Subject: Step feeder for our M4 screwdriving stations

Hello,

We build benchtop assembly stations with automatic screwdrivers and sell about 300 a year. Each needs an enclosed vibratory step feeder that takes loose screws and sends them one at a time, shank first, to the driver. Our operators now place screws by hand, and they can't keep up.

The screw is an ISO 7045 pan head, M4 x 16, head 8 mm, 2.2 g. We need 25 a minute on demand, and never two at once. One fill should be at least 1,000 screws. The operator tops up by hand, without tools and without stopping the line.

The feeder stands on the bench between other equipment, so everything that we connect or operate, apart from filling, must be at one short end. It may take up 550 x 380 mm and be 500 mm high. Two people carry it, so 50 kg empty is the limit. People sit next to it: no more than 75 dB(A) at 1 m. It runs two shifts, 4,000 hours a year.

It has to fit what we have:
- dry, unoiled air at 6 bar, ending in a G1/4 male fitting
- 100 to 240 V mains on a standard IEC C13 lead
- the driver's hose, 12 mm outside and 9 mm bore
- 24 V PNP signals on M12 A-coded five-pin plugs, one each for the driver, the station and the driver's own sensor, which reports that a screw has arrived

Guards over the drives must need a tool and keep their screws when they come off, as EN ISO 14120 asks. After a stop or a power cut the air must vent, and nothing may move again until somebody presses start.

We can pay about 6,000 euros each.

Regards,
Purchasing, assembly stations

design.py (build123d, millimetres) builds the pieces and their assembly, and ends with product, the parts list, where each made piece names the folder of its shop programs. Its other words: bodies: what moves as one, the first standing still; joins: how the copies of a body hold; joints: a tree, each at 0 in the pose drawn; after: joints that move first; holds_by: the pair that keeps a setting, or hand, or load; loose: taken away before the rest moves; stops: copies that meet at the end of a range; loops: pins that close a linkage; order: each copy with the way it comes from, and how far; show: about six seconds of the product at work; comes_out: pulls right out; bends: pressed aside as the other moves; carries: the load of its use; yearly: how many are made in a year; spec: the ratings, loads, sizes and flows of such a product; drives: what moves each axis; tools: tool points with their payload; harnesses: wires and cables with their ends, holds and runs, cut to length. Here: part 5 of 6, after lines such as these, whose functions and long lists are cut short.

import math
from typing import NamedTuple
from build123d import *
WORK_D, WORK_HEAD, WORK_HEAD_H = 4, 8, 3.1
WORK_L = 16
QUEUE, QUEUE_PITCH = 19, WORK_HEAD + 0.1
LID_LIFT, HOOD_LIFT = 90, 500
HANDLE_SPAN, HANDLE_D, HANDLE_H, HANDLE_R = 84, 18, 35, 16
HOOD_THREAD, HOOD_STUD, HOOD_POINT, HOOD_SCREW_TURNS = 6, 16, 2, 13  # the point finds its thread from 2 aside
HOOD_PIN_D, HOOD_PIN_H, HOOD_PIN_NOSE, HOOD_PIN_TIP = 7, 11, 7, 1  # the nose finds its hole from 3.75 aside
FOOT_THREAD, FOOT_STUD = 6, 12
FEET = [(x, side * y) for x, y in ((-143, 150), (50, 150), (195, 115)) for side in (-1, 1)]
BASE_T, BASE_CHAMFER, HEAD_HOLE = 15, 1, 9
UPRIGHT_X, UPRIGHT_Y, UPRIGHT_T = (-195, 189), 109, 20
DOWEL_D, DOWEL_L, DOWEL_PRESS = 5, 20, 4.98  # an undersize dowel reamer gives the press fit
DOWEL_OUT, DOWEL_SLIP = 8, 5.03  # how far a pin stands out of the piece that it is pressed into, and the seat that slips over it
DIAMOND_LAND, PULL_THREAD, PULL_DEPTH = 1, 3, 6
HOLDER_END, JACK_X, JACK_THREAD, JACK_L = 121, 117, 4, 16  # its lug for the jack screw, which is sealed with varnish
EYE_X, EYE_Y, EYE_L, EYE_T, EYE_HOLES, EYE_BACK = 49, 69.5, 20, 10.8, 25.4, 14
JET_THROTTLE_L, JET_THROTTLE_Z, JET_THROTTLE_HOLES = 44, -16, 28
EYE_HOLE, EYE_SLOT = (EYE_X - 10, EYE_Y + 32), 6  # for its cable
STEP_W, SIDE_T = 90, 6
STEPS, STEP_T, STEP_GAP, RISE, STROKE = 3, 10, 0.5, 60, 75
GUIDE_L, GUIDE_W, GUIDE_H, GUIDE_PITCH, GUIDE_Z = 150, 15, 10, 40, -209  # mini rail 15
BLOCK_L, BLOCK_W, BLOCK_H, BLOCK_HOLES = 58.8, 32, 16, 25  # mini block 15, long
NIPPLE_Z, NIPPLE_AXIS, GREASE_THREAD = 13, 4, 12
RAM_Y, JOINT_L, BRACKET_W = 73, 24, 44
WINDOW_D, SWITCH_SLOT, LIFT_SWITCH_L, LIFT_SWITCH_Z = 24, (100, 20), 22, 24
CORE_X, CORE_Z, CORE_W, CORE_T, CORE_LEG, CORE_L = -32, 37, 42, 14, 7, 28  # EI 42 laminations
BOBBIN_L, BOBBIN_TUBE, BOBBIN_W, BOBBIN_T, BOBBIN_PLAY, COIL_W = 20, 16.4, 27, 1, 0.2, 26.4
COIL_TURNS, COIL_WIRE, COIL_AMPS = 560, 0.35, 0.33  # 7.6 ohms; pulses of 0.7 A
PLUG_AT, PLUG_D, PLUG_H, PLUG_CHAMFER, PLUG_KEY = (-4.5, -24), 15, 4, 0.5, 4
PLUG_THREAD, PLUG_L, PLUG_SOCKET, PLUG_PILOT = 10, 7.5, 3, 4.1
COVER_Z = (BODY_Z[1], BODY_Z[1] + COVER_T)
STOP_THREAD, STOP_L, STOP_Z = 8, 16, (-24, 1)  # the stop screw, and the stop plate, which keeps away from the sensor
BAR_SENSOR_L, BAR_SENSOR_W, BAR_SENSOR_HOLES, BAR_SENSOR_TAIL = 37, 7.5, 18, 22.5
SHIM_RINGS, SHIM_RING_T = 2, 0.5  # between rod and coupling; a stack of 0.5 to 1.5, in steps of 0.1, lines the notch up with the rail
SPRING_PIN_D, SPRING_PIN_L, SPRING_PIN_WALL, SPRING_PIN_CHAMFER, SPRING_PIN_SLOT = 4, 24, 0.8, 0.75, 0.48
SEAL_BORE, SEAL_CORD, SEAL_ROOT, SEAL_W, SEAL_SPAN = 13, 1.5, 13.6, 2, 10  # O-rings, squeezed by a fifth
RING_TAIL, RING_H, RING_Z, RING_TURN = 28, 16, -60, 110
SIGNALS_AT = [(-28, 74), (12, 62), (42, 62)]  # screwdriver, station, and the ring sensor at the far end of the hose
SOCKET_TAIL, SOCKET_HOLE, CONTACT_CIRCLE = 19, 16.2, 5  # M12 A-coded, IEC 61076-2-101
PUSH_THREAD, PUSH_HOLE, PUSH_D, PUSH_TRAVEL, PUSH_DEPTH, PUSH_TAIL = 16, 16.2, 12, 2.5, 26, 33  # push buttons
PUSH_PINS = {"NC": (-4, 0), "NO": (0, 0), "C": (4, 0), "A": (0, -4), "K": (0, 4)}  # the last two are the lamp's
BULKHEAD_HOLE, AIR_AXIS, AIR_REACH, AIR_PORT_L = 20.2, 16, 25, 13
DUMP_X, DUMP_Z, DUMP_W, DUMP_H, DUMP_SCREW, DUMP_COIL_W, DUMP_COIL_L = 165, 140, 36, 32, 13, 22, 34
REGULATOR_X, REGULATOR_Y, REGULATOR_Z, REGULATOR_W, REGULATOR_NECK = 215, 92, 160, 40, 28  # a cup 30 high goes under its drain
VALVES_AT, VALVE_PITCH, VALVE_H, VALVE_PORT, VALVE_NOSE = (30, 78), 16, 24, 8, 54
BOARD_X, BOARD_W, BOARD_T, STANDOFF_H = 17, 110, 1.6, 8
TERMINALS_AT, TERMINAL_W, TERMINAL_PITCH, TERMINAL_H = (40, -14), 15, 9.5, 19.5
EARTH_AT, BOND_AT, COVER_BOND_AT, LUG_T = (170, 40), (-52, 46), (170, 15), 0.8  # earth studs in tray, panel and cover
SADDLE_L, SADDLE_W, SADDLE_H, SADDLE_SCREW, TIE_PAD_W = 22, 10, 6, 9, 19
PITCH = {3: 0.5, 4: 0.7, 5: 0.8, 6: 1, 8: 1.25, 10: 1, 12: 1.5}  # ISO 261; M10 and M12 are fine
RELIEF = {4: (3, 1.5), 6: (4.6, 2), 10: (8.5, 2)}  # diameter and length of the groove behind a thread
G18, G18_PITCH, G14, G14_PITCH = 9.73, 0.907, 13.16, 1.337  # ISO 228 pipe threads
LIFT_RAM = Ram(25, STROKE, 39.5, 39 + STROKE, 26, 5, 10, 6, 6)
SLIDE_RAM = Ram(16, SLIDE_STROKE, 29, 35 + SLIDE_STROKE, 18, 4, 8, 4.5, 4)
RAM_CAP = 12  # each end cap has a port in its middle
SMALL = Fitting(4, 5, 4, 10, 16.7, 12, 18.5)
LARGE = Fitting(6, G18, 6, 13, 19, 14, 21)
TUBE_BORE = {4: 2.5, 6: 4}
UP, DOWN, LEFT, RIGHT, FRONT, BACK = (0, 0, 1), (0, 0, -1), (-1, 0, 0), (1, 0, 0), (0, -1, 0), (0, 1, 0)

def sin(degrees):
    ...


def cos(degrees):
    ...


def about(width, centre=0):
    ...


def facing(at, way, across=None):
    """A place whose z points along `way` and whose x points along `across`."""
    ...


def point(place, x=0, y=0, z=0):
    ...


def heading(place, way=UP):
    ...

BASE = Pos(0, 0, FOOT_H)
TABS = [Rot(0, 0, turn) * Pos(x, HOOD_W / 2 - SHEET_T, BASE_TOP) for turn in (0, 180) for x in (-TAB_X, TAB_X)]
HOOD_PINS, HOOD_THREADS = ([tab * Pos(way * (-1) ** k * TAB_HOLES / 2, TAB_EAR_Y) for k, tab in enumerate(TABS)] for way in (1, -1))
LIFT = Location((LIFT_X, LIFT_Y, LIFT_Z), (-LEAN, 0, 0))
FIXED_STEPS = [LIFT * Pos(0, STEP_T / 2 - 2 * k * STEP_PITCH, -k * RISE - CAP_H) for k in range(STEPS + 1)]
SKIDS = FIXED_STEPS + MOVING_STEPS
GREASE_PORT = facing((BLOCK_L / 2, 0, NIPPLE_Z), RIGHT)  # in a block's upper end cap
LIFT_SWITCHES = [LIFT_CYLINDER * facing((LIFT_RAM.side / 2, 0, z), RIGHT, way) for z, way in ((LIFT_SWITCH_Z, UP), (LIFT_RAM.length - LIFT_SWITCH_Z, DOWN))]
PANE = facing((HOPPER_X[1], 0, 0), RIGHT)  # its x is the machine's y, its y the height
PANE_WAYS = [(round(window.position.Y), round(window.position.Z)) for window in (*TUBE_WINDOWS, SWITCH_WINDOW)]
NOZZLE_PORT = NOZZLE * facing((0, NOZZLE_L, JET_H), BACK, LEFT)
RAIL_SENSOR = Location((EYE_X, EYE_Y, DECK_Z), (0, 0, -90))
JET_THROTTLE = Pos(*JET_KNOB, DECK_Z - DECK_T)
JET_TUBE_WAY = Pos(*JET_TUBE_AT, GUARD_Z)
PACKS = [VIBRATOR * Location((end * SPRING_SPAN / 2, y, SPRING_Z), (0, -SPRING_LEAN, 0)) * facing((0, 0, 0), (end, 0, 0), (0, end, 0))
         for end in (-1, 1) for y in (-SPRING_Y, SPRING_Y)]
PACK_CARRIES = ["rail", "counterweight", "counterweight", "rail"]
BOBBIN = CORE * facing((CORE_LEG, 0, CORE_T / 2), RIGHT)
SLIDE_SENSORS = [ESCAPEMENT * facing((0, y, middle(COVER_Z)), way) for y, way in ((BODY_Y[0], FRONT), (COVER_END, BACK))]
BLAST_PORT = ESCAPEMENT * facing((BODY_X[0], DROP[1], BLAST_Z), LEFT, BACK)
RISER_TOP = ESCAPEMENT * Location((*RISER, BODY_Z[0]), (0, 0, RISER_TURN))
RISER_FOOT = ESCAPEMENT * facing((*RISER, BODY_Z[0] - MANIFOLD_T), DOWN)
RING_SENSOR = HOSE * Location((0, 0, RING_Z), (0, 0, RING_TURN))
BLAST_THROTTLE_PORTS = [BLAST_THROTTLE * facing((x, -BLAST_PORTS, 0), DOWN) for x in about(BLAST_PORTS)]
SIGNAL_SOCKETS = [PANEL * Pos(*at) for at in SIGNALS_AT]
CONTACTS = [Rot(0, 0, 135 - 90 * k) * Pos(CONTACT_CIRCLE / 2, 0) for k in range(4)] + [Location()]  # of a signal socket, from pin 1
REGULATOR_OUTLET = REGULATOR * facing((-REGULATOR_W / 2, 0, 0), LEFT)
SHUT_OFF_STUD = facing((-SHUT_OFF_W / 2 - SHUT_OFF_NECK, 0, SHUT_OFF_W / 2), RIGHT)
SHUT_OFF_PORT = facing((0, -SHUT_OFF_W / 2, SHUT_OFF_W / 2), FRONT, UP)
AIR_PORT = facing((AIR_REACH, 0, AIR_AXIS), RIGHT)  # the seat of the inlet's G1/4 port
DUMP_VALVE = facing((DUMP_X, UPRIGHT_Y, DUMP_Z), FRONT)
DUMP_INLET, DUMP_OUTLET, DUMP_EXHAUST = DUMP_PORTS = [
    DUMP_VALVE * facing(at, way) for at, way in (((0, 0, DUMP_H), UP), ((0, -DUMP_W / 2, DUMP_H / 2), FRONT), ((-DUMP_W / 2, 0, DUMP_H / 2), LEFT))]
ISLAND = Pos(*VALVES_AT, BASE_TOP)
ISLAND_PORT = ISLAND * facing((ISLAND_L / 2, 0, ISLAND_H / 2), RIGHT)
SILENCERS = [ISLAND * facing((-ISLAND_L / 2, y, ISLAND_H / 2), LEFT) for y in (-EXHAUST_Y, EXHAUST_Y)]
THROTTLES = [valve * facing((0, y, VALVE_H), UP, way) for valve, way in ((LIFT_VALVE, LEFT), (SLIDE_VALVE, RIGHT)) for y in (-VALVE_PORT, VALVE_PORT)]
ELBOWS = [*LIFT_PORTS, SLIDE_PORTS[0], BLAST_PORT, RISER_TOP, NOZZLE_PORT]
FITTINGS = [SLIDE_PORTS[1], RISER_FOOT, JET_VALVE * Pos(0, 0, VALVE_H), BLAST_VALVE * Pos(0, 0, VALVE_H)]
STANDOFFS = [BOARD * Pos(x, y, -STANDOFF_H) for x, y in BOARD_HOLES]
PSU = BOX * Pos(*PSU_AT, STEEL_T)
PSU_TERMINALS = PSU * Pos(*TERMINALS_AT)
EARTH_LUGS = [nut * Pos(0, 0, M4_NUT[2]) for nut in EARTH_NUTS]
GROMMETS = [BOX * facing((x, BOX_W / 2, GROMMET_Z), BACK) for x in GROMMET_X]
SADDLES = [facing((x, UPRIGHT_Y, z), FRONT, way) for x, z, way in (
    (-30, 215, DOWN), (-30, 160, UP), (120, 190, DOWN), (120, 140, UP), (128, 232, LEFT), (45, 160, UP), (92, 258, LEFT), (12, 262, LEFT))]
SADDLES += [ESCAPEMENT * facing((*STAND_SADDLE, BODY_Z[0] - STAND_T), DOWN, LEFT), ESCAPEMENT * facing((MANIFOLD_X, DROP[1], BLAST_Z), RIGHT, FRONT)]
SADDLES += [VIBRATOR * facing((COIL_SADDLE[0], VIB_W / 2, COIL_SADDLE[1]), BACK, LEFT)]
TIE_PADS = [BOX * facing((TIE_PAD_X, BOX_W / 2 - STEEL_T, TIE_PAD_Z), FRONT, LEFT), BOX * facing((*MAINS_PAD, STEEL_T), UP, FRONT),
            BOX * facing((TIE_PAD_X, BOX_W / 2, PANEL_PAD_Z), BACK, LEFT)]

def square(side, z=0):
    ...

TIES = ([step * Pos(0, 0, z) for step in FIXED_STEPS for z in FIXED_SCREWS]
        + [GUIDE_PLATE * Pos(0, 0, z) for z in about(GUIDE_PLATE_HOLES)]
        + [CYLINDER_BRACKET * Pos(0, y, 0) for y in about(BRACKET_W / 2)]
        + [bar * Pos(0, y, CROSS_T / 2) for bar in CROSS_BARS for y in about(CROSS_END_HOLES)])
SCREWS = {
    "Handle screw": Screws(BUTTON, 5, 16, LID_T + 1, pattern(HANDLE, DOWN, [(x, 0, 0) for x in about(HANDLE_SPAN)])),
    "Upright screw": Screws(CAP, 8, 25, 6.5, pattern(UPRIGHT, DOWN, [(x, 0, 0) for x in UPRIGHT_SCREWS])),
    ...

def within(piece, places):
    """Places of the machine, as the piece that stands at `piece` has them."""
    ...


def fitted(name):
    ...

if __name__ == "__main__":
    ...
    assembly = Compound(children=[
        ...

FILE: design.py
        *fitted("Blast throttle screw"),  # Blast throttle screw
        *fitted("Side screw"),  # Side screw
        *fitted("Cross bar screw"),  # Cross bar screw
        *fitted("Bar screw"),  # Bar screw
        *fitted("Step screw"),  # Step screw
        *fitted("Comb screw"),  # Comb screw
        *fitted("Block screw"),  # Block screw
        *fitted("Guide screw"),  # Guide screw
        *fitted("Arm screw"),  # Arm screw
        *fitted("Joint screw"),  # Joint screw
        *fitted("Lift cylinder screw"),  # Lift cylinder screw
        *fitted("Hopper screw"),  # Hopper screw
        *fitted("Chute screw"),  # Chute screw
        *fitted("Lift guard screw"),  # Lift guard screw
        *fitted("Window guard screw"),  # Window guard screw
        *fitted("Jack block screw"),  # Jack block screw
        *fitted("Height screw"),  # Height screw
        *fitted("Mount screw"),  # Mount screw
        *fitted("Vibrator screw"),  # Vibrator screw
        *fitted("Spring screw"),  # Spring screw
        *fitted("Trim screw"),  # Trim screw
        *fitted("Core screw"),  # Core screw
        *fitted("Armature screw"),  # Armature screw
        *fitted("Gap screw"),  # Gap screw
        *fitted("Rail screw"),  # Rail screw
        *fitted("Rail bolt"),  # Rail bolt
        *fitted("Holder bolt"),  # Holder bolt
        *fitted("Holder screw"),  # Holder screw
        *fitted("Strip screw"),  # Strip screw
        *fitted("Stand screw"),  # Stand screw
        *fitted("Body screw"),  # Body screw
        *fitted("Cover screw"),  # Cover screw
        *fitted("Long tongue screw"),  # Long tongue screw
        *fitted("Tongue screw"),  # Tongue screw
        *fitted("Spacer screw"),  # Spacer screw
        *fitted("Ramp screw"),  # Ramp screw
        *fitted("Stop plate screw"),  # Stop plate screw
        *fitted("End plate screw"),  # End plate screw
        *fitted("Slide cylinder screw"),  # Slide cylinder screw
        *fitted("Manifold screw"),  # Manifold screw
        *fitted("Hose clamp screw"),  # Hose clamp screw
        *fitted("Pinch screw"),  # Pinch screw
        *fitted("Slide sensor screw"),  # Slide sensor screw
        *fitted("Panel screw"),  # Panel screw
        *fitted("Niche screw"),  # Niche screw
        *fitted("Bracket screw"),  # Bracket screw
        *fitted("Dump valve screw"),  # Dump valve screw
        *fitted("Island screw"),  # Island screw
        *fitted("Valve screw"),  # Valve screw
        *fitted("Tray screw"),  # Tray screw
        *fitted("Box screw"),  # Box screw
        *fitted("Supply screw"),  # Supply screw
        *fitted("Board screw"),  # Board screw
        *fitted("Saddle screw"),  # Saddle screw
    ])

# ---------------------------------------------------------------- product: pieces

ALU, STAINLESS, TOOL_STEEL = "aluminium 6061-T6", "stainless steel 304", "tool steel O1"
MILD, SHEET_STEEL, ACETAL = "mild steel S235", "steel DC01", "acetal (POM)"
BLACK_ALU, GREY_ALU, BLACKENED, FOAM = "black anodised", "#8c8e90 anodised", "blackened steel", "#3a3a3e foam"

MADE = {
    "Shell": (STAINLESS, "brushed stainless steel"),
    "Hood tab": (STAINLESS, "stainless steel"),
    "Hood screw": ("stainless steel 303", "stainless steel"),
    "Side lining": ("foam", FOAM),
    "Left lining": ("foam", FOAM),
    "Right lining": ("foam", FOAM),
    "Corner lining": ("foam", FOAM),
    "Corner pad": ("foam", FOAM),
    "Lid": ("PC", "#4a4c5c clear"),
    "Base": (ALU, BLACK_ALU),
    "Upright": (ALU, BLACK_ALU),
    "Back guard": (SHEET_STEEL, "black paint"),
    "Deck": (ALU, BLACK_ALU),
    "Kerb": (ALU, BLACK_ALU),
    "Nozzle": (ALU, BLACK_ALU),
    "Left side plate": (ALU, "aluminium"),
    "Right side plate": (ALU, "aluminium"),
    "Window guard": ("PC", "clear"),
    "Cross bar": (ALU, "aluminium"),
    "Fixed step": (ALU, BLACK_ALU),
    "Moving step": (ALU, BLACK_ALU),
    "Skid": (ACETAL, "black plastic"),
    "Step bar": (TOOL_STEEL, BLACKENED),
    "Comb": (ALU, "aluminium"),
    "Carriage": (ALU, "aluminium"),
    "Lift arm": (ALU, "aluminium"),
    "Guide plate": (ALU, "aluminium"),
    "Cylinder bracket": (ALU, "aluminium"),
    "Hopper wall": (STAINLESS, "stainless steel"),
    "Hopper floor": (STAINLESS, "stainless steel"),
    "Return chute": (STAINLESS, "stainless steel"),
    "Chute liner": ("UHMW-PE", "white plastic"),
    "Wing liner": ("UHMW-PE", "black plastic"),
    "Lift guard": (STAINLESS, "stainless steel"),
    "Jack block": (ALU, BLACK_ALU),
    "Vibrator mount": (ALU, BLACK_ALU),
    "Vibrator base": (MILD, BLACKENED),
    "Counterweight": (MILD, BLACKENED),
    "Trim weight": (MILD, BLACKENED),
    "Rail carrier": (ALU, BLACK_ALU),
    "Leaf spring": ("spring steel", "steel"),
    "Spring shim": (STAINLESS, "stainless steel"),
    "Spring clamp": (MILD, BLACKENED),
    "Magnet core": ("electrical steel M400-50A", "steel"),
    "Armature": ("electrical steel M400-50A", "steel"),
    "Bobbin": ("PA12", "white plastic"),
    "Coil": ("copper winding", "copper"),
    "Armature holder": (ALU, BLACK_ALU),
    "Front rail": (TOOL_STEEL, "ground steel"),
    "Rear rail": (TOOL_STEEL, "ground steel"),
    "Rail shim": (MILD, BLACKENED),
    "Cover strip": (TOOL_STEEL, BLACKENED),
    "Holder shoe": (ALU, BLACK_ALU),
    "Strip holder": (ALU, BLACK_ALU),
    "Escapement stand": (ALU, BLACK_ALU),
    "Escapement body": ("alloy steel 42CrMo4", BLACKENED),
    "Slide": (TOOL_STEEL, "ground steel"),
    "Shutter": (TOOL_STEEL, "ground steel"),
    "Slide coupling": ("stainless steel 303", "stainless steel"),
    "Ramp": (TOOL_STEEL, "ground steel"),
    "Escapement cover": (ALU, GREY_ALU),
    "Clearing plug": ("stainless steel 303", "stainless steel"),
    "Top plate": (ALU, GREY_ALU),
    "Plate spacer": (ALU, BLACK_ALU),
    "Stop plate": (MILD, BLACKENED),
    "End plate": (ALU, GREY_ALU),
    "Air manifold": (ALU, BLACK_ALU),
    "Funnel": ("stainless steel 303", "stainless steel"),
    "Hose clamp": (ACETAL, "black plastic"),
    "Feed bend": (STAINLESS, "stainless steel"),
    "Connection panel": (STAINLESS, "stainless steel"),
    "Air niche": (STAINLESS, "stainless steel"),
    "Regulator bracket": ("galvanised steel DX51D", "zinc steel"),
    "Control tray": ("galvanised steel DX51D", "zinc steel"),
    "Control cover": ("galvanised steel DX51D", "zinc steel"),
    "Control board": ("FR4", "green plastic"),
}


def thread(d, z, place=Location(), male=False, pitch=None):
    return {"male": male, "d": d, "pitch": pitch or PITCH[d], "from": point(place, z=z[0]), "to": point(place, z=z[1])}


def unit(name, material, finish, grams, *threads):
    return {"bought": name, "material": material, "finish": finish, "grams": grams, "threads": list(threads)}


def cylinder_units(ram, body_grams, rod_grams):
    name, top = f"air cylinder ISO 21287, bore {ram.bore}, stroke {ram.stroke}, double acting, 10 bar", ram.length + ram.rod_out
    fixing = [thread(ram.screw, z, Pos(*at)) for at in square(ram.holes) for z in ((0, 2 * ram.screw), (ram.length, ram.length - 2 * ram.screw))]
    ports = [thread(5, (0, -5), facing((0, ram.side / 2, z), BACK)) for z in (RAM_CAP / 2, ram.length - RAM_CAP / 2)]
    return (unit(name, "aluminium", "#6a6c70 anodised", body_grams, *fixing, *ports),
            unit(name, "stainless steel", "stainless steel", rod_grams, thread(ram.rod_thread, (top, top - 12))))


M5_STUD, G18_STUD = thread(5, (0, -4), male=True), thread(G18, (0, -6), male=True, pitch=G18_PITCH)
GUIDE_NAME = f"profile rail and carriage miniature 15, long, {GUIDE_L} long, 6.37 kN"
SWITCH_NAME = "rectangular rocker switch 32 x 25, cut-out 30.2 x 22.2, 2-pole, 16 A"
SHUT_OFF_NAME = "hand shut-off valve 3/2 with detent, lockable, G1/8, 10 bar"
PUSH_NAME = "panel push button 16 mm, momentary, flush, 3 A, lit 24 V"
PUSH_BARREL = thread(PUSH_THREAD, (0, -15), male=True, pitch=1)

BOUGHT = {
    "Foot": unit("rubber foot with stud 25 x 20, M6 x 12, 26 kg", "rubber", "black rubber", 19, thread(FOOT_THREAD, (0, FOOT_STUD), male=True)),
    "Handle": unit("bow handle 84 x 44, M5 inserts", "bakelite", "glossy black plastic", 50,
                   *[thread(5, (0, 11.6), Pos(x, 0)) for x in about(HANDLE_SPAN)]),
    "Grip": unit("recessed grip 96 x 55, snap-in, 1.5 mm panel", "pa6", "black plastic", 30),
    **{name: {"bought": f"ISO2338 {DOWEL_D}x{DOWEL_L}"} for name in ("Upright pin", "Body pin")},
    "Diamond pin": unit(f"diamond locating pin {DOWEL_D} m6 x {DOWEL_L}, hardened", "steel", "ground steel", 2.5),
    "Stand pin": unit(f"pull dowel DIN 7979 D, {DOWEL_D} m6 x {UPRIGHT_T + DOWEL_OUT}, hardened", "steel", "ground steel", 4, thread(PULL_THREAD, (0, PULL_DEPTH))),
    "Hood pin": unit(f"taper-nosed locating pin {HOOD_PIN_D} x {HOOD_PIN_H}, shank {DOWEL_D} m6, hardened", "steel", "ground steel", 4),
    "Shutter pin": unit(f"slotted spring pin ISO 8752 {SPRING_PIN_D} x {SPRING_PIN_L}, heavy duty, 11.24 kN", "spring steel", BLACKENED, 1.41),
    "Grease plug": unit("slotted blanking plug M12 x 1.5", "brass", "nickel", 6, thread(GREASE_THREAD, (0, 1 - SIDE_T), male=True)),
    "Guide rail": unit(GUIDE_NAME, "bearing steel", "ground steel", 159),
    "Guide block": unit(GUIDE_NAME, "bearing steel", "ground steel", 92, thread(3, (0, -4), GREASE_PORT),
                        *[thread(3, (0, -4), Pos(*at)) for at in square(BLOCK_HOLES, BLOCK_H)]),
    "Grease nipple": unit("grease nipple M3, 90 degrees, for miniature guides", "brass", "nickel", 2, thread(3, (0, -3.5), male=True)),
    "Funnel seal": {"bought": f"ORING {SEAL_BORE}x{SEAL_CORD}"},
    **dict(zip(("Lift cylinder", "Lift rod"), cylinder_units(LIFT_RAM, 270, 61))),
    **dict(zip(("Slide cylinder", "Slide rod"), cylinder_units(SLIDE_RAM, 97, 20))),
    "Floating joint": unit("floating joint M6", "steel", "zinc steel", 35, thread(6, (0, -9), male=True), thread(6, (JOINT_L, JOINT_L - 10))),
    "Coupling shim": unit(f"shim ring 4 x 8 x {SHIM_RING_T}, steel, DIN 988", "steel", "steel", 0.15),
    "Lift switch": unit("magnetic cylinder sensor for a T-groove, with clamp, PNP 24 V", "pa6", "black plastic", 5),
    "Rail sensor": unit("photoelectric sensor 10.8 x 31 x 20, class 1 laser, 0.5 spot, background suppression 10 to 60 mm, PNP 24 V", "abs", "#2f62b5 plastic", 13),
    "Slide sensor": unit(f"inductive sensor {BAR_SENSOR_W} x {BAR_SENSOR_W} x {BAR_SENSOR_L}, 2 mm, PNP 24 V", "pbt", "#e8bd2a plastic", 8),
    "Ring sensor": unit("inductive ring sensor with clip for a 12 mm hose, PNP 24 V", "pbt", "black plastic", 30),
    "Feed hose": {**unit("polyethylene feed hose 12 x 9", "ldpe", "white plastic", 4.5), "flexible": True},
    "Hose union": unit("push-in straight union, 12 mm tube", "brass", "nickel", 40),
    "Hose outlet": unit("push-in bulkhead union, 12 mm tube", "brass", "nickel", 45, thread(20, (0, -16), male=True, pitch=1)),
    "Air inlet": unit("threaded elbow fitting G1/8 male to G1/4 female, swivelling, 10 bar", "brass", "nickel", 50,
                      G18_STUD, thread(G14, (0, -AIR_PORT_L), AIR_PORT, pitch=G14_PITCH)),
    "Bulkhead nut": unit("panel nut M20 x 1", "brass", "nickel", 8, thread(20, (0, 5), pitch=1)),
    "Filter regulator": unit("filter regulator G1/8 with gauge, 0.5 to 8.5 bar, 500 L/min", "aluminium", "light grey paint", 220,
                             thread(REGULATOR_NECK, (REGULATOR_W / 2, REGULATOR_W / 2 + 12), male=True, pitch=1),
                             *[thread(G18, (REGULATOR_W / 2, REGULATOR_W / 2 - 8.5), facing((0, 0, 0), way), pitch=G18_PITCH) for way in (LEFT, RIGHT)]),
    "Regulator nut": unit("panel nut M28 x 1", "pom", "black plastic", 4, thread(REGULATOR_NECK, (0, 6), pitch=1)),
    "Shut-off valve": unit(SHUT_OFF_NAME, "brass", "nickel", 70, thread(G18, (0, -6), SHUT_OFF_STUD, male=True, pitch=G18_PITCH),
                           thread(G18, (0, -8), SHUT_OFF_PORT, pitch=G18_PITCH)),
    "Shut-off knob": unit(SHUT_OFF_NAME, "pom", "red plastic", 8),
    "Dump valve": unit("pneumatic solenoid valve 3/2, soft start and quick exhaust, G1/8, 24 V DC 2 W, vents at rest", "aluminium", "light grey paint", 190,
                       *[thread(G18, (0, -8.5), port, pitch=G18_PITCH) for port in within(DUMP_VALVE, DUMP_PORTS)]),
    "Valve manifold": unit("valve manifold, 4 stations, G1/8", "aluminium", "aluminium", 210,
                           *[thread(G18, (0, -8.5), port, pitch=G18_PITCH) for port in within(ISLAND, [ISLAND_PORT, *SILENCERS])],
                           *[thread(3, (0, -6.5), face) for face in within(ISLAND, SCREWS["Valve screw"].faces)]),
    "Cylinder valve": unit("pneumatic solenoid valve 5/2, M5, 24 V DC 1 W", "aluminium", "light grey paint", 75,
                           *[thread(5, (VALVE_H, VALVE_H - 5), Pos(0, y)) for y in (-VALVE_PORT, VALVE_PORT)]),
    "Blow valve": unit("pneumatic solenoid valve 3/2, M5, 24 V DC 1 W, closed at rest", "aluminium", "light grey paint", 70, thread(5, (VALVE_H, VALVE_H - 5))),
    "Silencer": unit("sintered silencer G1/8", "bronze", "bronze", 10, G18_STUD),
    "Throttle": unit("one-way flow control elbow M5, 4 mm tube, 10 bar", "brass", "nickel", 9, M5_STUD),
    "Jet throttle": unit("in-line needle valve with flange, 4 mm tube, 10 bar", "aluminium", "aluminium", 35),
    "Blast throttle": unit("block needle valve, 4 mm tube, 10 bar", "aluminium", "#2f62b5 anodised", 28),
    "Elbow": unit("push-in elbow M5, 4 mm tube, swivelling, 10 bar", "brass", "nickel", 10, M5_STUD),
    "Fitting": unit("push-in pneumatic fitting M5, 4 mm tube, straight, 10 bar", "brass", "nickel", 8, M5_STUD),
    "Supply fitting": unit("push-in pneumatic fitting G1/8, 6 mm tube, straight, 10 bar", "brass", "nickel", 14, G18_STUD),
    "Power supply": unit("enclosed power supply 24 V 50 W, 2.2 A, 99 x 82 x 30", "aluminium", "aluminium", 230,
                         *[thread(3, (0, -3), face) for face in within(PSU, SCREWS["Supply screw"].faces)]),
    "Mains inlet": unit("IEC appliance inlet C14, 10 A, with fuse, snap-in, 3 mm panel", "pa6", "black plastic", 17),
    "Mains switch": unit(SWITCH_NAME, "pa66", "black plastic", 11.6),
    "Mains rocker": unit(SWITCH_NAME, "pa66", "black plastic", 3.9),
    "Signal socket": unit("circular connector M12 A, 5 pins, panel, front mount, 60 V, 4 A", "brass", "nickel", 21,
                          thread(16, (0, -15), male=True, pitch=1.5), thread(12, (4, -5), pitch=1)),
    "Socket nut": unit("panel nut M16 x 1.5", "brass", "nickel", 3, thread(16, (0, 3), pitch=1.5)),
    "Start switch": unit(f"{PUSH_NAME}, green", "brass", "nickel", 13.7, PUSH_BARREL),
    "Start button": unit(f"{PUSH_NAME}, green", "brass", "green paint", 2.3),
    "Stop switch": unit(f"{PUSH_NAME}, red", "brass", "nickel", 13.7, PUSH_BARREL),
    "Stop button": unit(f"{PUSH_NAME}, red", "brass", "red paint", 2.3),
    "Switch nut": unit("panel nut M16 x 1", "brass", "nickel", 2.4, thread(PUSH_THREAD, (0, 3), pitch=1)),
    "Grommet": {**unit("rubber grommet for a 20 mm hole, 20 x 15, 2 mm panel", "rubber", "black rubber", 2), "flexible": True},
    "Tie saddle": unit("cable tie mount 22 x 10, screwed, M4", "pa66", "black plastic", 1),
    "Tie pad": unit("cable tie mount 19 x 19, self-adhesive", "pa66", "black plastic", 1),
    "Standoff": {"bought": f"STANDOFF M3x{STANDOFF_H}"},
    "Earth stud": {"bought": "STUD M4x16"},
    "Toothed washer": unit("toothed lock washer DIN 6797 A, M4", "spring steel", "zinc steel", 0.1),
    "Earth nut": {"bought": "ISO4032 M4"},
    "Earth lock nut": {"bought": "ISO10511 M4"},
    "Clinch nut": {"bought": "CLINCH M4"},
    "Height nut": {"bought": "ISO4032 M5"},
    "Rail nut": {"bought": "ISO10511 M4"},
    "Jack screw": {"bought": f"ISO4026 M{JACK_THREAD}x{JACK_L}"},
    "Stop screw": {"bought": f"ISO4026 M{STOP_THREAD}x{STOP_L}"},
    "Stop nut": {"bought": f"ISO4035 M{STOP_THREAD}", "finish": BLACKENED},
    "Handle washer": {"bought": "ISO7089 M5"},
    "Hood washer": {"bought": f"ISO7089 M{HOOD_THREAD}"},
    "Guard washer": {"bought": "ISO7089 M5"},
    "Mount washer": {"bought": "ISO7089 M8"},
    "Fed screw": {**unit(f"the work: loose pan heads, {WORK_D} x {WORK_L}", "steel", "zinc steel", 2.2), "prop": True},
    **{name: {"bought": f"{screws.standard} M{screws.d}x{screws.length}"} for name, screws in SCREWS.items()},
}

PIECES = {name: {"folder": name.lower().replace(" ", "_"), "material": material, "finish": finish} for name, (material, finish) in MADE.items()} | BOUGHT
PIECES |= {name: BOUGHT[name] | {"finish": "zinc steel"} for name in ("Guard screw", "Small guard screw", "Long tongue screw", "Tongue screw", "Spacer screw")}
PIECES["Leaf spring"]["flexible"] = True
PIECES["Clearing plug"]["threads"] = [thread(PLUG_THREAD, (-RELIEF[PLUG_THREAD][1], -PLUG_L), male=True)]
PIECES["Escapement cover"]["threads"] = [thread(PLUG_THREAD, COVER_Z, Pos(*PLUG_AT))]

PIECES["Hood screw"]["threads"] = [thread(HOOD_THREAD, (-RELIEF[HOOD_THREAD][1], -HOOD_STUD), male=True)]
PIECES["Base"]["threads"] = [thread(HOOD_THREAD, (0, -BASE_T), place) for place in within(BASE, HOOD_THREADS)]

# ---------------------------------------------------------------- product: bodies and joins


def each(name, last=None, first=1):
    """The names of copies `first` to `last`; of a set of screws, all of them."""
    return [f"{name}-{k}" for k in range(first, (last or len(SCREWS[name].faces)) + 1)]


def pack_top(k):
    """Shim, clamp and screws at the upper end of a spring pack."""
    end = len(PACKS) + k
    return [f"Spring shim-{end}", f"Spring clamp-{end}", *each("Spring screw", 2 * end, 2 * end - 1)]


def pack_tops(body):
    return [copy for k, carried in enumerate(PACK_CARRIES, 1) if carried == body for copy in pack_top(k)]


LINING = [*each("Side lining", 2), "Left lining-1", "Right lining-1", *each("Corner lining", 4), *each("Corner pad", 4)]
FIRST_MOVING = len(FIXED_STEPS) + 1
UNSCREWED = {f"hood screw {k}": 360 * HOOD_SCREW_TURNS for k in range(1, len(TABS) + 1)}
LIFTED_OUT = {name: turn + 360 * HOOD_LIFT / PITCH[HOOD_THREAD] for name, turn in UNSCREWED.items()}

BODIES = {
    "frame": ["Base-1"],
    "hood": ["Shell-1", *each("Hood tab", 4), *each("Hood washer", 4), *LINING, *each("Grip", 2)],
    **{name: [f"Hood screw-{k}"] for k, name in enumerate(UNSCREWED, 1)},
    "lid": ["Lid-1", "Handle-1", *each("Handle screw"), *each("Handle washer", 2)],
    "steps": ["Carriage-1", "Lift arm-1", "Lift rod-1", "Floating joint-1", *each("Comb", 2), *each("Guide block", 2), *each("Grease nipple", 2),
              *each("Moving step", STEPS), *each("Skid", len(SKIDS), FIRST_MOVING), *each("Step bar", len(SKIDS), FIRST_MOVING),
              *each("Bar screw", first=2 * FIRST_MOVING - 1), *each("Step screw"), *each("Comb screw"), *each("Block screw"), *each("Arm screw"), "Joint screw-1"],
    "rail": ["Rail carrier-1", "Armature holder-1", "Armature-1", "Front rail-1", "Rear rail-1", "Rail shim-1", "Cover strip-1", "Strip holder-1",
             *each("Armature screw"), *each("Gap screw"), *each("Rail screw"), *each("Rail bolt"), *each("Holder bolt"), *each("Rail nut", 5),
             "Holder shoe-1", "Jack screw-1", *each("Holder screw"), *each("Strip screw"), *pack_tops("rail"), *each("Fed screw", QUEUE)],
    "counterweight": ["Counterweight-1", "Magnet core-1", "Bobbin-1", "Coil-1", *each("Core screw"),
                      "Trim weight-1", *each("Trim screw"), "Tie saddle-11", "Saddle screw-11", *pack_tops("counterweight")],
    "slide": ["Slide-1", "Shutter pin-1", "Slide coupling-1", *each("Coupling shim", SHIM_RINGS), "Slide rod-1"],
    "shutter": ["Shutter-1"],
    "air knob": ["Shut-off knob-1"],
    "rocker": ["Mains rocker-1"],
    "start button": ["Start button-1"],
    "stop button": ["Stop button-1"],
}

JOINS = [
    *[[tab, "Shell-1", "weld"] for tab in each("Hood tab", 4)],  # spot welds
    *[[foam, "Shell-1", "glue"] for foam in LINING],
    *[[grip, "Shell-1", "snap"] for grip in each("Grip", 2)],
    *[[pin, "Base-1", "press"] for pin in (*each("Hood pin", 4), "Upright pin-1", "Diamond pin-1")],
    *[[pin, "Escapement stand-1", "press"] for pin in each("Body pin", 2)],
    *[[pin, "Upright-1", "press"] for pin in each("Stand pin", 2)],
    ["Shutter pin-1", "Slide-1", "press"],
    ["Hopper floor-1", "Hopper wall-1", "weld"],  # spot welds
    ["Return chute-1", "Hopper wall-1", "weld"],  # TIG, stitched from outside
    ["Chute liner-1", "Return chute-1", "glue"],  # both liners come with a self-adhesive back
    ["Wing liner-1", "Hopper wall-1", "glue"],
    *[[switch, "Lift cylinder-1", "clamp"] for switch in each("Lift switch", 2)],
    ["Coil-1", "Bobbin-1", "glue"],  # varnish
    ["Bobbin-1", "Magnet core-1", "glue"],
    *[[screw, rail, "rests"] for screw in each("Fed screw", QUEUE) for rail in ("Front rail-1", "Rear rail-1")],
    ["Hose clamp-1", "Feed hose-1", "clamp"],
    ["Ring sensor-1", "Feed hose-1", "clamp"],
    ["Hose union-1", "Feed hose-1", "clamp"],  # its collet; the bend is shut in between union and outlet
    # Standoffs, nuts and studs are self-clinching: the sheet flows into their groove; press
    *[[part, "Control tray-1", "press"] for part in (*each("Standoff", len(STANDOFFS)), *each("Clinch nut", 4), "Earth stud-1")],
    ["Earth stud-2", "Connection panel-1", "press"],
    ["Earth stud-3", "Control cover-1", "press"],
    *[[grommet, "Control tray-1", "snap"] for grommet in each("Grommet", len(GROMMETS))],
    *[[pad, "Control tray-1", "glue"] for pad in each("Tie pad", len(TIE_PADS))],  # their own foam tape
    ["Mains inlet-1", "Connection panel-1", "snap"],
    ["Mains switch-1", "Connection panel-1", "snap"],
]

# ---------------------------------------------------------------- product: order of assembly


def put(copies, way=None, travel=40, **more):
    step = {"put": [copies] if isinstance(copies, str) else copies, **more}
    return step | ({"from": list(way), "travel": travel} if way else {})


def drive_in(name, last=None, first=1, **more):
    """Steps for these screws, one for each way that they come from."""
    screws, ways = SCREWS[name], {}
    for copy, face in zip(each(name, last, first), screws.faces[first - 1:]):
        ways.setdefault(tuple(heading(face)), []).append(copy)
    return [put(copies, way, screws.length + 10, **more) for way, copies in ways.items()]


def group(name, *steps):
    return {"group": name, "steps": list(steps)}


def capped_step(name, k):
    """A step gets its skid and bar aside, and goes on from the front."""
    return [group(name, put(name), put(f"Skid-{k}", LIFT_UP), put(f"Step bar-{k}", LIFT_UP), *drive_in("Bar screw", 2 * k, 2 * k - 1)),
            put(f"@{name}", LIFT_FRONT, 80)]


def spring_layer(name, first, ends):
    """One layer of all four packs: `ends` is 1 for leaves, 2 for what lies at both of their ends."""
    return [put([f"{name}-{first + len(PACKS) * end + k}" for end in range(ends) for k in side], heading(PACKS[side[0]])) for side in ((0, 1), (2, 3))]


LIFT_UP, LIFT_FRONT, LIFT_BACK = (heading(LIFT, way) for way in (UP, FRONT, BACK))
THROW_WAY = heading(PACKS[2])
BLOCKS_RAISED = {name: [STROKE * v for v in LIFT_UP] for name in each("Guide block", 2)}

ORDER = [
    group("frame", put("Base-1"), put([*each("Hood pin", 4), "Upright pin-1", "Diamond pin-1"], UP), put("Upright-1", UP), *drive_in("Upright screw"),
          put(each("Foot", len(FEET)), DOWN)),
    put("@frame"), put(each("Cross bar", 2), UP), put("Cross bar-3", FRONT), *drive_in("Cross bar screw"),
    put(each("Tie saddle", 6), FRONT), *drive_in("Saddle screw", 6),
    put(each("Jack block", 2), FRONT), *drive_in("Jack block screw"), put(each("Height nut", 2), DOWN), *drive_in("Height screw"),

    group("lift",
          put("Guide plate-1"),
          put(["Guide rail-1", "Guide block-1"], LIFT_FRONT), put(["Guide rail-2", "Guide block-2"], LIFT_FRONT),
          *drive_in("Guide screw", first=5), *drive_in("Guide screw", 4, aside=BLOCKS_RAISED), put(each("Grease nipple", 2), LIFT_UP, 15),
          group("carriage", put("Carriage-1"), put(each("Comb", 2), LIFT_FRONT), *drive_in("Comb screw")),
          put("@carriage", LIFT_FRONT), *drive_in("Block screw"),
          put("Left side plate-1", LEFT), *drive_in("Side screw", 10, 9),
          group("lift drive", put("Cylinder bracket-1"), put(["Lift cylinder-1", "Lift rod-1"], LIFT_UP), *drive_in("Lift cylinder screw"),
                put("Floating joint-1", LIFT_UP), put(each("Elbow", 2), LIFT_BACK), put(each("Lift switch", 2), RIGHT)),
          put("@lift drive", RIGHT, 100), *drive_in("Side screw", 12, 11),
          put("Lift arm-1", LIFT_UP), *drive_in("Arm screw"), *drive_in("Joint screw"),
          *[step for k in range(1, STEPS + 1) for step in (
              *capped_step(f"Fixed step-{k}", k), *drive_in("Side screw", 2 * k, 2 * k - 1),
              *capped_step(f"Moving step-{k}", len(FIXED_STEPS) + k), *drive_in("Step screw", 2 * k, 2 * k - 1))],
          *capped_step("Fixed step-4", 4), *drive_in("Side screw", 8, 7),
          put("Right side plate-1", RIGHT), *drive_in("Side screw", len(TIES) + 12, len(TIES) + 1)),
    put("@lift", path=[[0, 0, 25], [0, -280, 0]]), *drive_in("Side screw", len(TIES), 13), *drive_in("Side screw", first=len(TIES) + 13),
    put("Grease plug-1", LEFT), put("Grease plug-2", RIGHT),

    group("vibrator",
          put("Vibrator base-1"), *spring_layer("Leaf spring", 1, 1),
          group("counterweight", put("Counterweight-1"),
                group("magnet", put("Bobbin-1"), put("Coil-1", in_place="wound"), put("Magnet core-1", LEFT)),
                put("@magnet", UP, 60), *drive_in("Core screw"), put("Tie saddle-11", BACK), *drive_in("Saddle screw", first=11)),
          put("@counterweight", FRONT, 60),
          group("carrier", put("Armature holder-1"), put("Armature-1", DOWN), *drive_in("Armature screw"), put("Rail carrier-1", UP), *drive_in("Gap screw")),
          put("@carrier", UP, 60),
          *spring_layer("Spring shim", 1, 2), *spring_layer("Leaf spring", 5, 1), *spring_layer("Spring clamp", 1, 2), *drive_in("Spring screw"),
          put("Vibrator mount-1", DOWN), *drive_in("Vibrator screw"),
          put("Rear rail-1", UP), put("Rail shim-1", FRONT), put("Front rail-1", FRONT), *drive_in("Rail screw"), *drive_in("Rail bolt"),
          put("Holder shoe-1", FRONT), *drive_in("Holder bolt"), put(each("Rail nut", 5), BACK, 15),
          put("Trim weight-1", FRONT), *drive_in("Trim screw")),
    put("@vibrator", UP, 180), put(each("Mount washer", 2), BACK), *drive_in("Mount screw"),
    *[put(copy, path=[[0, -15, 0], [0, 0, 100]]) for copy in (each("Tie saddle", 8, 7), each("Saddle screw", 8, 7))],

    group("escapement",
          put("Escapement body-1"),
          group("slide drive", put("End plate-1"), put(["Slide cylinder-1", "Slide rod-1"], BACK), *drive_in("Slide cylinder screw"),
                *[put(shim, FRONT) for shim in each("Coupling shim", SHIM_RINGS)], put("Slide coupling-1", FRONT),
                group("slide", put("Slide-1"), put("Shutter pin-1", DOWN)), put("@slide", RIGHT), put(["Elbow-3", "Fitting-1"], RIGHT)),
          put("@slide drive", UP, 60), *drive_in("End plate screw"),
          put("Stop plate-1", FRONT), *drive_in("Stop plate screw"), put("Stop screw-1", FRONT), put("Stop nut-1", FRONT),
          group("cover", put("Escapement cover-1"), put("Ramp-1", DOWN), *drive_in("Ramp screw"), put("Clearing plug-1", UP),
                put("Slide sensor-1", FRONT), put("Slide sensor-2", BACK), *drive_in("Slide sensor screw")),
          put("@cover", UP), *drive_in("Cover screw"),
          group("manifold", put("Air manifold-1"), group("funnel", put("Funnel-1"), put("Funnel seal-2", DOWN), put("Funnel seal-1", DOWN)),
                put("@funnel", UP, 50), put("Elbow-4", LEFT), put("Elbow-5", UP), put("Fitting-2", DOWN)),
          put("Shutter-1", DOWN), put("@manifold", DOWN), *drive_in("Manifold screw"), put("Hose clamp-1", DOWN), *drive_in("Hose clamp screw"),
          group("stand", put("Escapement stand-1"), put(each("Body pin", 2), UP)), put("@stand", DOWN), *drive_in("Body screw"),
          put("Tie saddle-9", DOWN), put("Tie saddle-10", RIGHT), *drive_in("Saddle screw", 10, 9)),
    put("@escapement", RIGHT, 80), put(each("Stand pin", 2), BACK), *drive_in("Stand screw"),

    group("hopper", put("Hopper wall-1"), put("Hopper floor-1", BACK, 180), put("Return chute-1", DOWN, 130)),
    put("@hopper", (0, -cos(45), sin(45)), 240), *drive_in("Hopper screw"), *drive_in("Chute screw"),
    put("Chute liner-1", UP, 160), put("Wing liner-1", UP, 160),
    put("Lift guard-1", FRONT, 60), *drive_in("Lift guard screw"),
    put("Back guard-1", UP), put(each("Guard washer", 3), UP), *drive_in("Guard screw"), *drive_in("Small guard screw"),
    group("deck", put("Deck-1"), group("nozzle", put("Nozzle-1"), put("Elbow-6", BACK)), put("@nozzle", UP), *drive_in("Nozzle screw"),
          put("Rail sensor-1", UP), *drive_in("Rail sensor screw"), put("Jet throttle-1", DOWN), *drive_in("Jet throttle screw"),
          put("Blast throttle-1", BACK), *drive_in("Blast throttle screw"), put("Kerb-1", UP), *drive_in("Kerb screw")),
    put("@deck", UP, 60), *drive_in("Deck screw"),
    group("cover strip", put("Strip holder-1"), put("Jack screw-1", UP), put("Cover strip-1", BACK), *drive_in("Strip screw")),
    put("@cover strip", UP), *drive_in("Holder screw"),
    put("Plate spacer-1", UP), put("Top plate-1", UP), *drive_in("Long tongue screw"), *drive_in("Tongue screw"), *drive_in("Spacer screw"),

    group("valves", put("Valve manifold-1"), put([*each("Cylinder valve", 2), *each("Blow valve", 2)], UP), *drive_in("Valve screw"),
          put(each("Silencer", 2), LEFT), put("Supply fitting-1", RIGHT)),
    put("@valves", FRONT, 280), *drive_in("Island screw"), put([*each("Throttle", 4), *each("Fitting", 4, 3)], UP, 20),
    group("dump valve", put("Dump valve-1"), put("Silencer-3", LEFT), put("Supply fitting-2", DOWN), put("Supply fitting-3", FRONT)),
    put("@dump valve", FRONT, 100), *drive_in("Dump valve screw"),
    put("Air niche-1", RIGHT, 60), *drive_in("Niche screw"),
    group("regulator", put("Filter regulator-1"), put(["Shut-off valve-1", "Shut-off knob-1"], BACK), put("Air inlet-1", DOWN),
          put("Regulator bracket-1", UP, 50), put("Regulator nut-1", UP, 50)),
    put("@regulator", RIGHT, 60), *drive_in("Bracket screw"), put("Supply fitting-4", FRONT),

    group("control box", put("Control tray-1"), put([*each("Standoff", len(STANDOFFS)), "Earth stud-1"], DOWN),
          put(each("Clinch nut", 2), BACK, 10), put(each("Clinch nut", 4, 3), FRONT, 10), put(each("Grommet", len(GROMMETS)), BACK),
          put("Toothed washer-1", UP), put("Tie pad-1", FRONT), put("Tie pad-2", UP), put("Tie pad-3", BACK),
          put("Power supply-1", UP, 80), *drive_in("Supply screw"), put("Control board-1", UP, 80), *drive_in("Board screw")),
    put("@control box", path=[[0, 0, 15], [0, -180, 0]]), *drive_in("Tray screw"),
    group("hose", put("Feed hose-1"), put("Ring sensor-1", UP, 70), put("Hose union-1", DOWN), put("Feed bend-1", DOWN)),
    put("@hose", path=[[0, 0, -25], [110, 0, 0]]), *drive_in("Pinch screw"),
    group("panel", put("Connection panel-1"), put("Earth stud-2", RIGHT), put("Toothed washer-2", LEFT), put("Earth nut-2", LEFT),
          put(["Hose outlet-1", "Mains inlet-1", *each("Signal socket", len(SIGNALS_AT))], RIGHT), put(["Mains switch-1", "Mains rocker-1"], RIGHT),
          put(["Start switch-1", "Start button-1"], RIGHT), put(["Stop switch-1", "Stop button-1"], RIGHT),
          put(["Bulkhead nut-1", *each("Socket nut", len(SIGNALS_AT)), *each("Switch nut", 2)], LEFT)),
    put("@panel", RIGHT, 50), *drive_in("Panel screw"),
    put("Earth nut-1", UP, 15), put("Earth lock nut-1", UP, 15), put("Earth lock nut-2", LEFT, 15),
    put("Window guard-1", path=[[6, 0, 0], [0, -280, 0]]), put(each("Window guard screw"), path=[[12, 0, 0], [0, -280, 0]]),
    # The cover lies in front of the box while its earth lead goes under the lock nut
    group("box cover", put("Control cover-1"), put("Earth stud-3", UP), put("Toothed washer-3", DOWN), put("Earth nut-3", DOWN), put("Earth lock nut-3", DOWN)),
    put("@box cover", path=[[0, 0, 72], [0, -180, 0]]), *drive_in("Box screw", 2),
    put(each("Box screw", first=3), path=[[0, 10, 0], [0, 0, 40], [0, -180, 0]]),

    *[put(screw, path=[[-160, 0, 0], [0, 0, 60]]) for screw in each("Fed screw", QUEUE)],
    group("hood", put("Shell-1"), put(each("Hood tab", 4), DOWN), put("Grip-1", LEFT), put("Grip-2", RIGHT),
          put(each("Hood washer", 4), UP), put(each("Corner lining", 4), UP, 380), put(each("Corner pad", 4), UP, 60), put(each("Hood screw", 4), UP, 390),
          put(each("Side lining", 2), UP, 380), put("Left lining-1", RIGHT), put("Right lining-1", LEFT)),
    put("@hood", UP, 360),
    group("lid", put("Lid-1"), put("Handle-1", UP), put(each("Handle washer", 2), DOWN), *drive_in("Handle screw")),
    put("@lid", UP),
]

# ---------------------------------------------------------------- product: tubes and wires


def line_end(copy, by, place, at=(0, 0, 0), out=UP, **more):
    return {"on": copy, "by": by, "at": point(place, *at), "out": heading(place, out), **more}


def elbow_end(copy, place, size=SMALL, **more):
    return line_end(copy, "fitting", place, (size.reach, 0, size.axis), RIGHT, **more)


def straight_end(copy, place, size=SMALL):
    return line_end(copy, "fitting", place, (0, 0, size.height))


def jet_throttle_end(side):
    return line_end("Jet throttle-1", "fitting", JET_THROTTLE, (side * JET_THROTTLE_L / 2, 0, JET_THROTTLE_Z), (side, 0, 0))


def spade(copy, tab):
    return line_end(copy, "spade 6.3", tab)


def supply_end(k):
    return line_end("Power supply-1", "fork", PSU_TERMINALS, (0, (k - 2) * TERMINAL_PITCH, TERMINAL_H), RIGHT)


def earth_end(stud, layer, out):
    return line_end(f"Earth stud-{stud + 1}", "ring M4", EARTH_LUGS[stud], (0, 0, layer * LUG_T), out, row=heading(EARTH_LUGS[stud]))


def solder_end(copy, place, tail, pins):
    return line_end(copy, "solder", place, (0, 0, -tail), DOWN, pins={name: point(place * pin, z=-tail) for name, pin in pins.items()})


def socket_end(k):
    return solder_end(f"Signal socket-{k}", SIGNAL_SOCKETS[k - 1], SOCKET_TAIL, {str(n): contact for n, contact in enumerate(CONTACTS, 1)})


def button_end(copy, place):
    return solder_end(copy, place, PUSH_TAIL, {name: Pos(*at) for name, at in PUSH_PINS.items()})


def socket_wires(socket, plug, nets):
    """From these pins of a signal socket to the plug's, in turn."""
    return [[net, f"{socket}.{pin}", f"{plug}.{k}", f"AWG24 {M12_COLOURS[pin]}", 0.1] for k, (pin, net) in enumerate(nets.items(), 1)]


def plugs(*numbers):
    return {f"J{k}": {"board": "Control board-1", "ref": f"J{k}", "keyed": "coding pins and numbered sleeves", "fitted_in_place": True} for k in numbers}


def tie(k, bundle):
    return {"tie": f"Tie saddle-{k}", "at": point(SADDLES[k - 1], z=SADDLE_H + bundle / 2), "along": heading(SADDLES[k - 1], RIGHT)}


def breakout(grommet, outside):
    return {"at": point(GROMMETS[grommet], z=outside), "along": BACK}


def harness(name, ends, runs, **more):
    return {"name": name, "after": "Panel screw-1", "ends": ends, "runs": runs, **more}


def hose(start, stop, size=SMALL, colour="black"):
    return {"kind": f"{colour} PU hose {size.tube}x{TUBE_BORE[size.tube]}", "d": size.tube, "from": start, "to": stop}


def tube(name, start, stop, *way, size=SMALL, colour="black", **more):
    return harness(name, {"in": start, "out": stop}, [["in", *way, "out"]], cables=[hose("in", "out", size, colour)], **more)


def sensor_cable(signal, plug, d):
    return {"kind": "3x0.14 sensor cable", "d": d, "from": signal, "to": plug,
            "cores": [["+24V", "1", "1", "brown", 0.02], [signal, "2", "2", "black", 0.001], ["GND", "3", "3", "blue", 0.02]]}


# Supplies
#   100 to 240 V AC, 1 A: C14 inlet with a T 2 A fuse, two-pole switch, power supply. Earth goes to the tray's stud first, and from there
#   to supply, panel and cover, which shut in all that is live. Their screws bond the frame; the hood has no earth of its own.
#   Live and neutral run sleeved together, so that one holds the other if its terminal comes off.
#   24 V DC, 2.2 A, with 0 V earthed at the tray's stud (PELV): power supply to J1, fused at 2 A on the board, which makes its own 5 V.
#   Air, 6 bar: inlet, lockable shut-off valve and filter regulator in the niche; dump valve with soft start; valve manifold.
#   At rest each 5/2 valve feeds its rear outlet: as the air rises, the lift goes down and the slide home.
# Stop circuit
#   The station's ENABLE contact, the stop button and the start button lie in series with relay K1, which holds itself and feeds all five valves and the magnet's bridge.
#   Stop, or loss of ENABLE or mains, drops K1 without the sequencer: the dump valve vents, both cylinders go slack, and the magnet has no current.
#   FAULT drops the dump valve first and K1 1 s later, so that no 5/2 valve changes over under pressure.
#   Only a new press of the start button clears FAULT and brings the air back.
# Loads and inputs: every output is switched in its +24 V lead, the valves behind a 0.5 A fuse, the signals with a current limit; every input is PNP
#   Magnet, 0.33 A: bridge at J2, left loom.
#   Lift, jet, blast and slide valves, 1 W each: J9 to J12, valve leads.
#   Dump valve, 2 W: J15, right loom.
#   Lift down, lift up, rail full: J3 to J5, left loom.
#   Slide home, slide out, screw dropped: J6 to J8, right loom.
#   Demand, ready and fault of the screwdriver: J13, signal leads.
#   Enable and empty of the station: J16; screw arrived, from the ring sensor on the screwdriver's end of the hose: J17; buttons and lamps: J18, panel loom.
# Sequence, loaded through J14
#   Nothing runs without K1, nor in the first 3 s after the start, while the air rises.
#   The lift runs until FULL has been on for 1 s, and again once it has been off for 0.5 s.
#   Rail and jet run with the lift and also from each demand, whatever FULL says, and 3 s longer than either: the queue closes up and refills the notch.
#   The screws past the sensor are counted: 1 s of FULL sets the stock to 15, a head that passes adds one, and DROPPED takes one off.
#   READY needs a stock over 3, an empty hose and 0.7 s of rail run with HOME on, but not FULL: 12 screws, 24 s of work, bridge each refill.
#   20 strokes without a head at the sensor (hopper empty or rail blocked) stop lift and jet and give EMPTY; FAULT follows when the stock is used.
#   A demand sends the slide out. DROPPED, latched from the demand on, sends it home; HOME, with the shutter shut, starts the blast; ARRIVED ends it.
#   Without DROPPED 0.5 s after OUT, the slide goes home and the hose is blown for 2 s; if nothing arrives, the cycle is tried once more.
#   With DROPPED but no ARRIVED after 2 s, only the blast is repeated: the hose counts as full, over a restart too, until a blast brings ARRIVED.
#   A second failure of either kind, two screws dropped in one cycle, or a cylinder that misses its sensor by 2 s, gives FAULT.
#   The green lamp shows the run and flashes for EMPTY; the red one shows FAULT.
VALVE_LEADS = {"LIFT": "Cylinder valve-1", "JET": "Blow valve-1", "BLAST": "Blow valve-2", "SLIDE": "Cylinder valve-2"}
M12_COLOURS = {1: "brown", 2: "white", 3: "blue", 4: "black", 5: "grey"}
BUTTON_WIRES = [("STARTED", "start.NO", "pink"), ("ARMED", "start.C", "orange"), ("ARMED", "stop.NC", "orange"), ("GREEN_LAMP", "start.A", "white"),
                ("FAULT_OUT", "stop.A", "red"), ("GND", "start.K", "blue"), ("GND", "stop.K", "blue"), ("ENABLE", "stop.C", "violet")]
LIVE, NEUTRAL, EARTH = "0.75 mm2 brown", "0.75 mm2 blue", "0.75 mm2 green-yellow"

HARNESSES = [
    tube("Regulator tube", straight_end("Supply fitting-4", REGULATOR_OUTLET, LARGE), straight_end("Supply fitting-3", DUMP_INLET, LARGE), 92, [192, 26, 151], size=LARGE, colour="blue"),
    tube("Supply tube", straight_end("Supply fitting-2", DUMP_OUTLET, LARGE), straight_end("Supply fitting-1", ISLAND_PORT, LARGE), 110, size=LARGE, colour="blue"),
    tube("Lift up tube", elbow_end("Throttle-1", THROTTLES[0], after="Panel screw-1"), elbow_end("Elbow-1", ELBOWS[0]), 108, point(PANE, *PANE_WAYS[0]), after="@lift drive"),
    tube("Lift down tube", elbow_end("Throttle-2", THROTTLES[1], after="Panel screw-1"), elbow_end("Elbow-2", ELBOWS[1]), 128, point(PANE, *PANE_WAYS[1]), after="@lift drive"),
    harness("Air loom",
            {"jet valve": straight_end("Fitting-3", FITTINGS[2]), "blast valve": straight_end("Fitting-4", FITTINGS[3]),
             "forth": elbow_end("Throttle-3", THROTTLES[2]), "back": elbow_end("Throttle-4", THROTTLES[3]),
             "jet": jet_throttle_end(1), "blast": line_end("Blast throttle-1", "fitting", BLAST_THROTTLE_PORTS[1], after="Blast throttle-1"),
             "riser": straight_end("Fitting-2", RISER_FOOT), "cylinder": elbow_end("Elbow-3", ELBOWS[2])},
            [["jet valve", 80, "low"], ["blast valve", 72, "low"], ["forth", 110, [90, 72, 108], [60, 88, 130], "low"], ["back", 105, [90, 90, 108], [60, 99, 130], "low"],
             ["low", 140, [42, 90, 198], [55, 96, 245], "high"], ["low", 140, [54, 90, 198], [85, 97, 230], "right"],
             ["high", 80, [124, 88, 278], "jet"], ["high", 105, [130, 96, 275], [133, 100, 300], "blast"],
             ["right", 135, [168, 80, 228], [190, 42, 224], "riser"], ["right", 145, [180, 98, 248], [200, 120, 258], "cylinder"]],
            holds={"right": tie(5, 7.4), "low": tie(6, 9.6), "high": tie(7, 7.4)},
            cables=[hose("jet valve", "jet"), hose("blast valve", "blast"), hose("back", "riser"), hose("forth", "cylinder")]),
    tube("Nozzle tube", jet_throttle_end(-1), elbow_end("Elbow-6", NOZZLE_PORT), 132, [-12, 92, 298], point(JET_TUBE_WAY)),
    tube("Funnel tube", line_end("Blast throttle-1", "fitting", BLAST_THROTTLE_PORTS[0], after="Blast throttle-1"), elbow_end("Elbow-4", BLAST_PORT), 105, [138, 92, 306], [133, 68, 290]),
    tube("Slide loop", elbow_end("Elbow-5", RISER_TOP), straight_end("Fitting-1", FITTINGS[0]), 66, colour="grey"),

    harness("Left loom",
            {"magnet": line_end("Coil-1", "lead", BOBBIN, (COIL_W / 2 - 0.5, CORE_T / 2 + 3, BOBBIN_L / 2), RIGHT),
             "FULL": line_end("Rail sensor-1", "lead", RAIL_SENSOR, (-EYE_L, EYE_HOLE[0] - EYE_X, EYE_T / 2), LEFT),
             "DOWN": line_end("Lift switch-1", "lead", LIFT_SWITCHES[0], (LIFT_SWITCH_L / 2, 0, 0.5), RIGHT),
             "UP": line_end("Lift switch-2", "lead", LIFT_SWITCHES[1], (LIFT_SWITCH_L / 2, 0, 0.5), RIGHT), **plugs(2, 3, 4, 5)},
            [["magnet", 36, "weight", 80, [-32, 82, 256], "upper"], ["FULL", 90, [39, 102, 315], [34, 103, 278], "deck", 75, "upper", 56, "lower"],
             ["lower", 140, [-26, 75, 125], "outside"], ["DOWN", 120, [-67, 39, 112], [-32, 36, 90], "outside"], ["UP", 130, [-67, 43, 112], [-30, 40, 96], "outside"],
             ["outside", 20, "inside"], ["inside", 50, "J2"], ["inside", 48, "J3"], ["inside", 52, "J4"], ["inside", 62, "J5"]],
            holds={"weight": tie(11, 3.2), "deck": tie(8, 2.9), "upper": tie(1, 5.6), "lower": tie(2, 5.6), "outside": breakout(0, 12), "inside": breakout(0, -8)},
            cables=[{"kind": "2x0.25 flex cable", "d": 3.2, "from": "magnet", "to": "J2", "cores": [["COIL_A", "1", "1", "brown", COIL_AMPS], ["COIL_B", "2", "2", "white", COIL_AMPS]]},
                    sensor_cable("DOWN", "J3", 2.5), sensor_cable("UP", "J4", 2.5), sensor_cable("FULL", "J5", 2.9)]),
    harness("Right loom",
            {"OUT": line_end("Slide sensor-1", "lead", SLIDE_SENSORS[0], (BAR_SENSOR_TAIL, 0, BAR_SENSOR_W / 2), RIGHT),
             "HOME": line_end("Slide sensor-2", "lead", SLIDE_SENSORS[1], (BAR_SENSOR_TAIL, 0, BAR_SENSOR_W / 2), RIGHT),
             "DROPPED": line_end("Ring sensor-1", "lead", RING_SENSOR, (RING_TAIL, 0, RING_H / 2), RIGHT),
             "dump": line_end("Dump valve-1", "lead", DUMP_VALVE, (0, (DUMP_W + DUMP_COIL_L) / 2, (DUMP_H + DUMP_COIL_W) / 2)), **plugs(6, 7, 8, 15)},
            [["OUT", 80, [203, -2, 322], [212, 4, 292], "manifold", 90, [210, 62, 270], "stand"], ["HOME", 95, [202, 75, 322], [201, 78, 285], "stand"],
             ["stand", 110, [140, 84, 245], "upper"], ["DROPPED", 80, "upper"], ["upper", 51, "lower"],
             ["lower", 130, "outside"], ["dump", 150, [145, 60, 165], [120, 45, 105], "outside"], ["outside", 20, "inside"],
             ["inside", 60, "J6"], ["inside", 70, "J7"], ["inside", 85, "J8"], ["inside", 80, "J15"]],
            holds={"manifold": tie(10, 2.5), "stand": tie(9, 4.6), "upper": tie(3, 5.6), "lower": tie(4, 5.6), "outside": breakout(2, 12), "inside": breakout(2, -8)},
            cables=[sensor_cable("HOME", "J6", 2.5), sensor_cable("OUT", "J7", 2.5), sensor_cable("DROPPED", "J8", 2.9),
                    {"kind": "2x0.25 flex cable", "d": 3.2, "from": "dump", "to": "J15", "cores": [["DUMP", "1", "1", "brown", 0.08], ["GND", "2", "2", "white", 0.08]]}]),
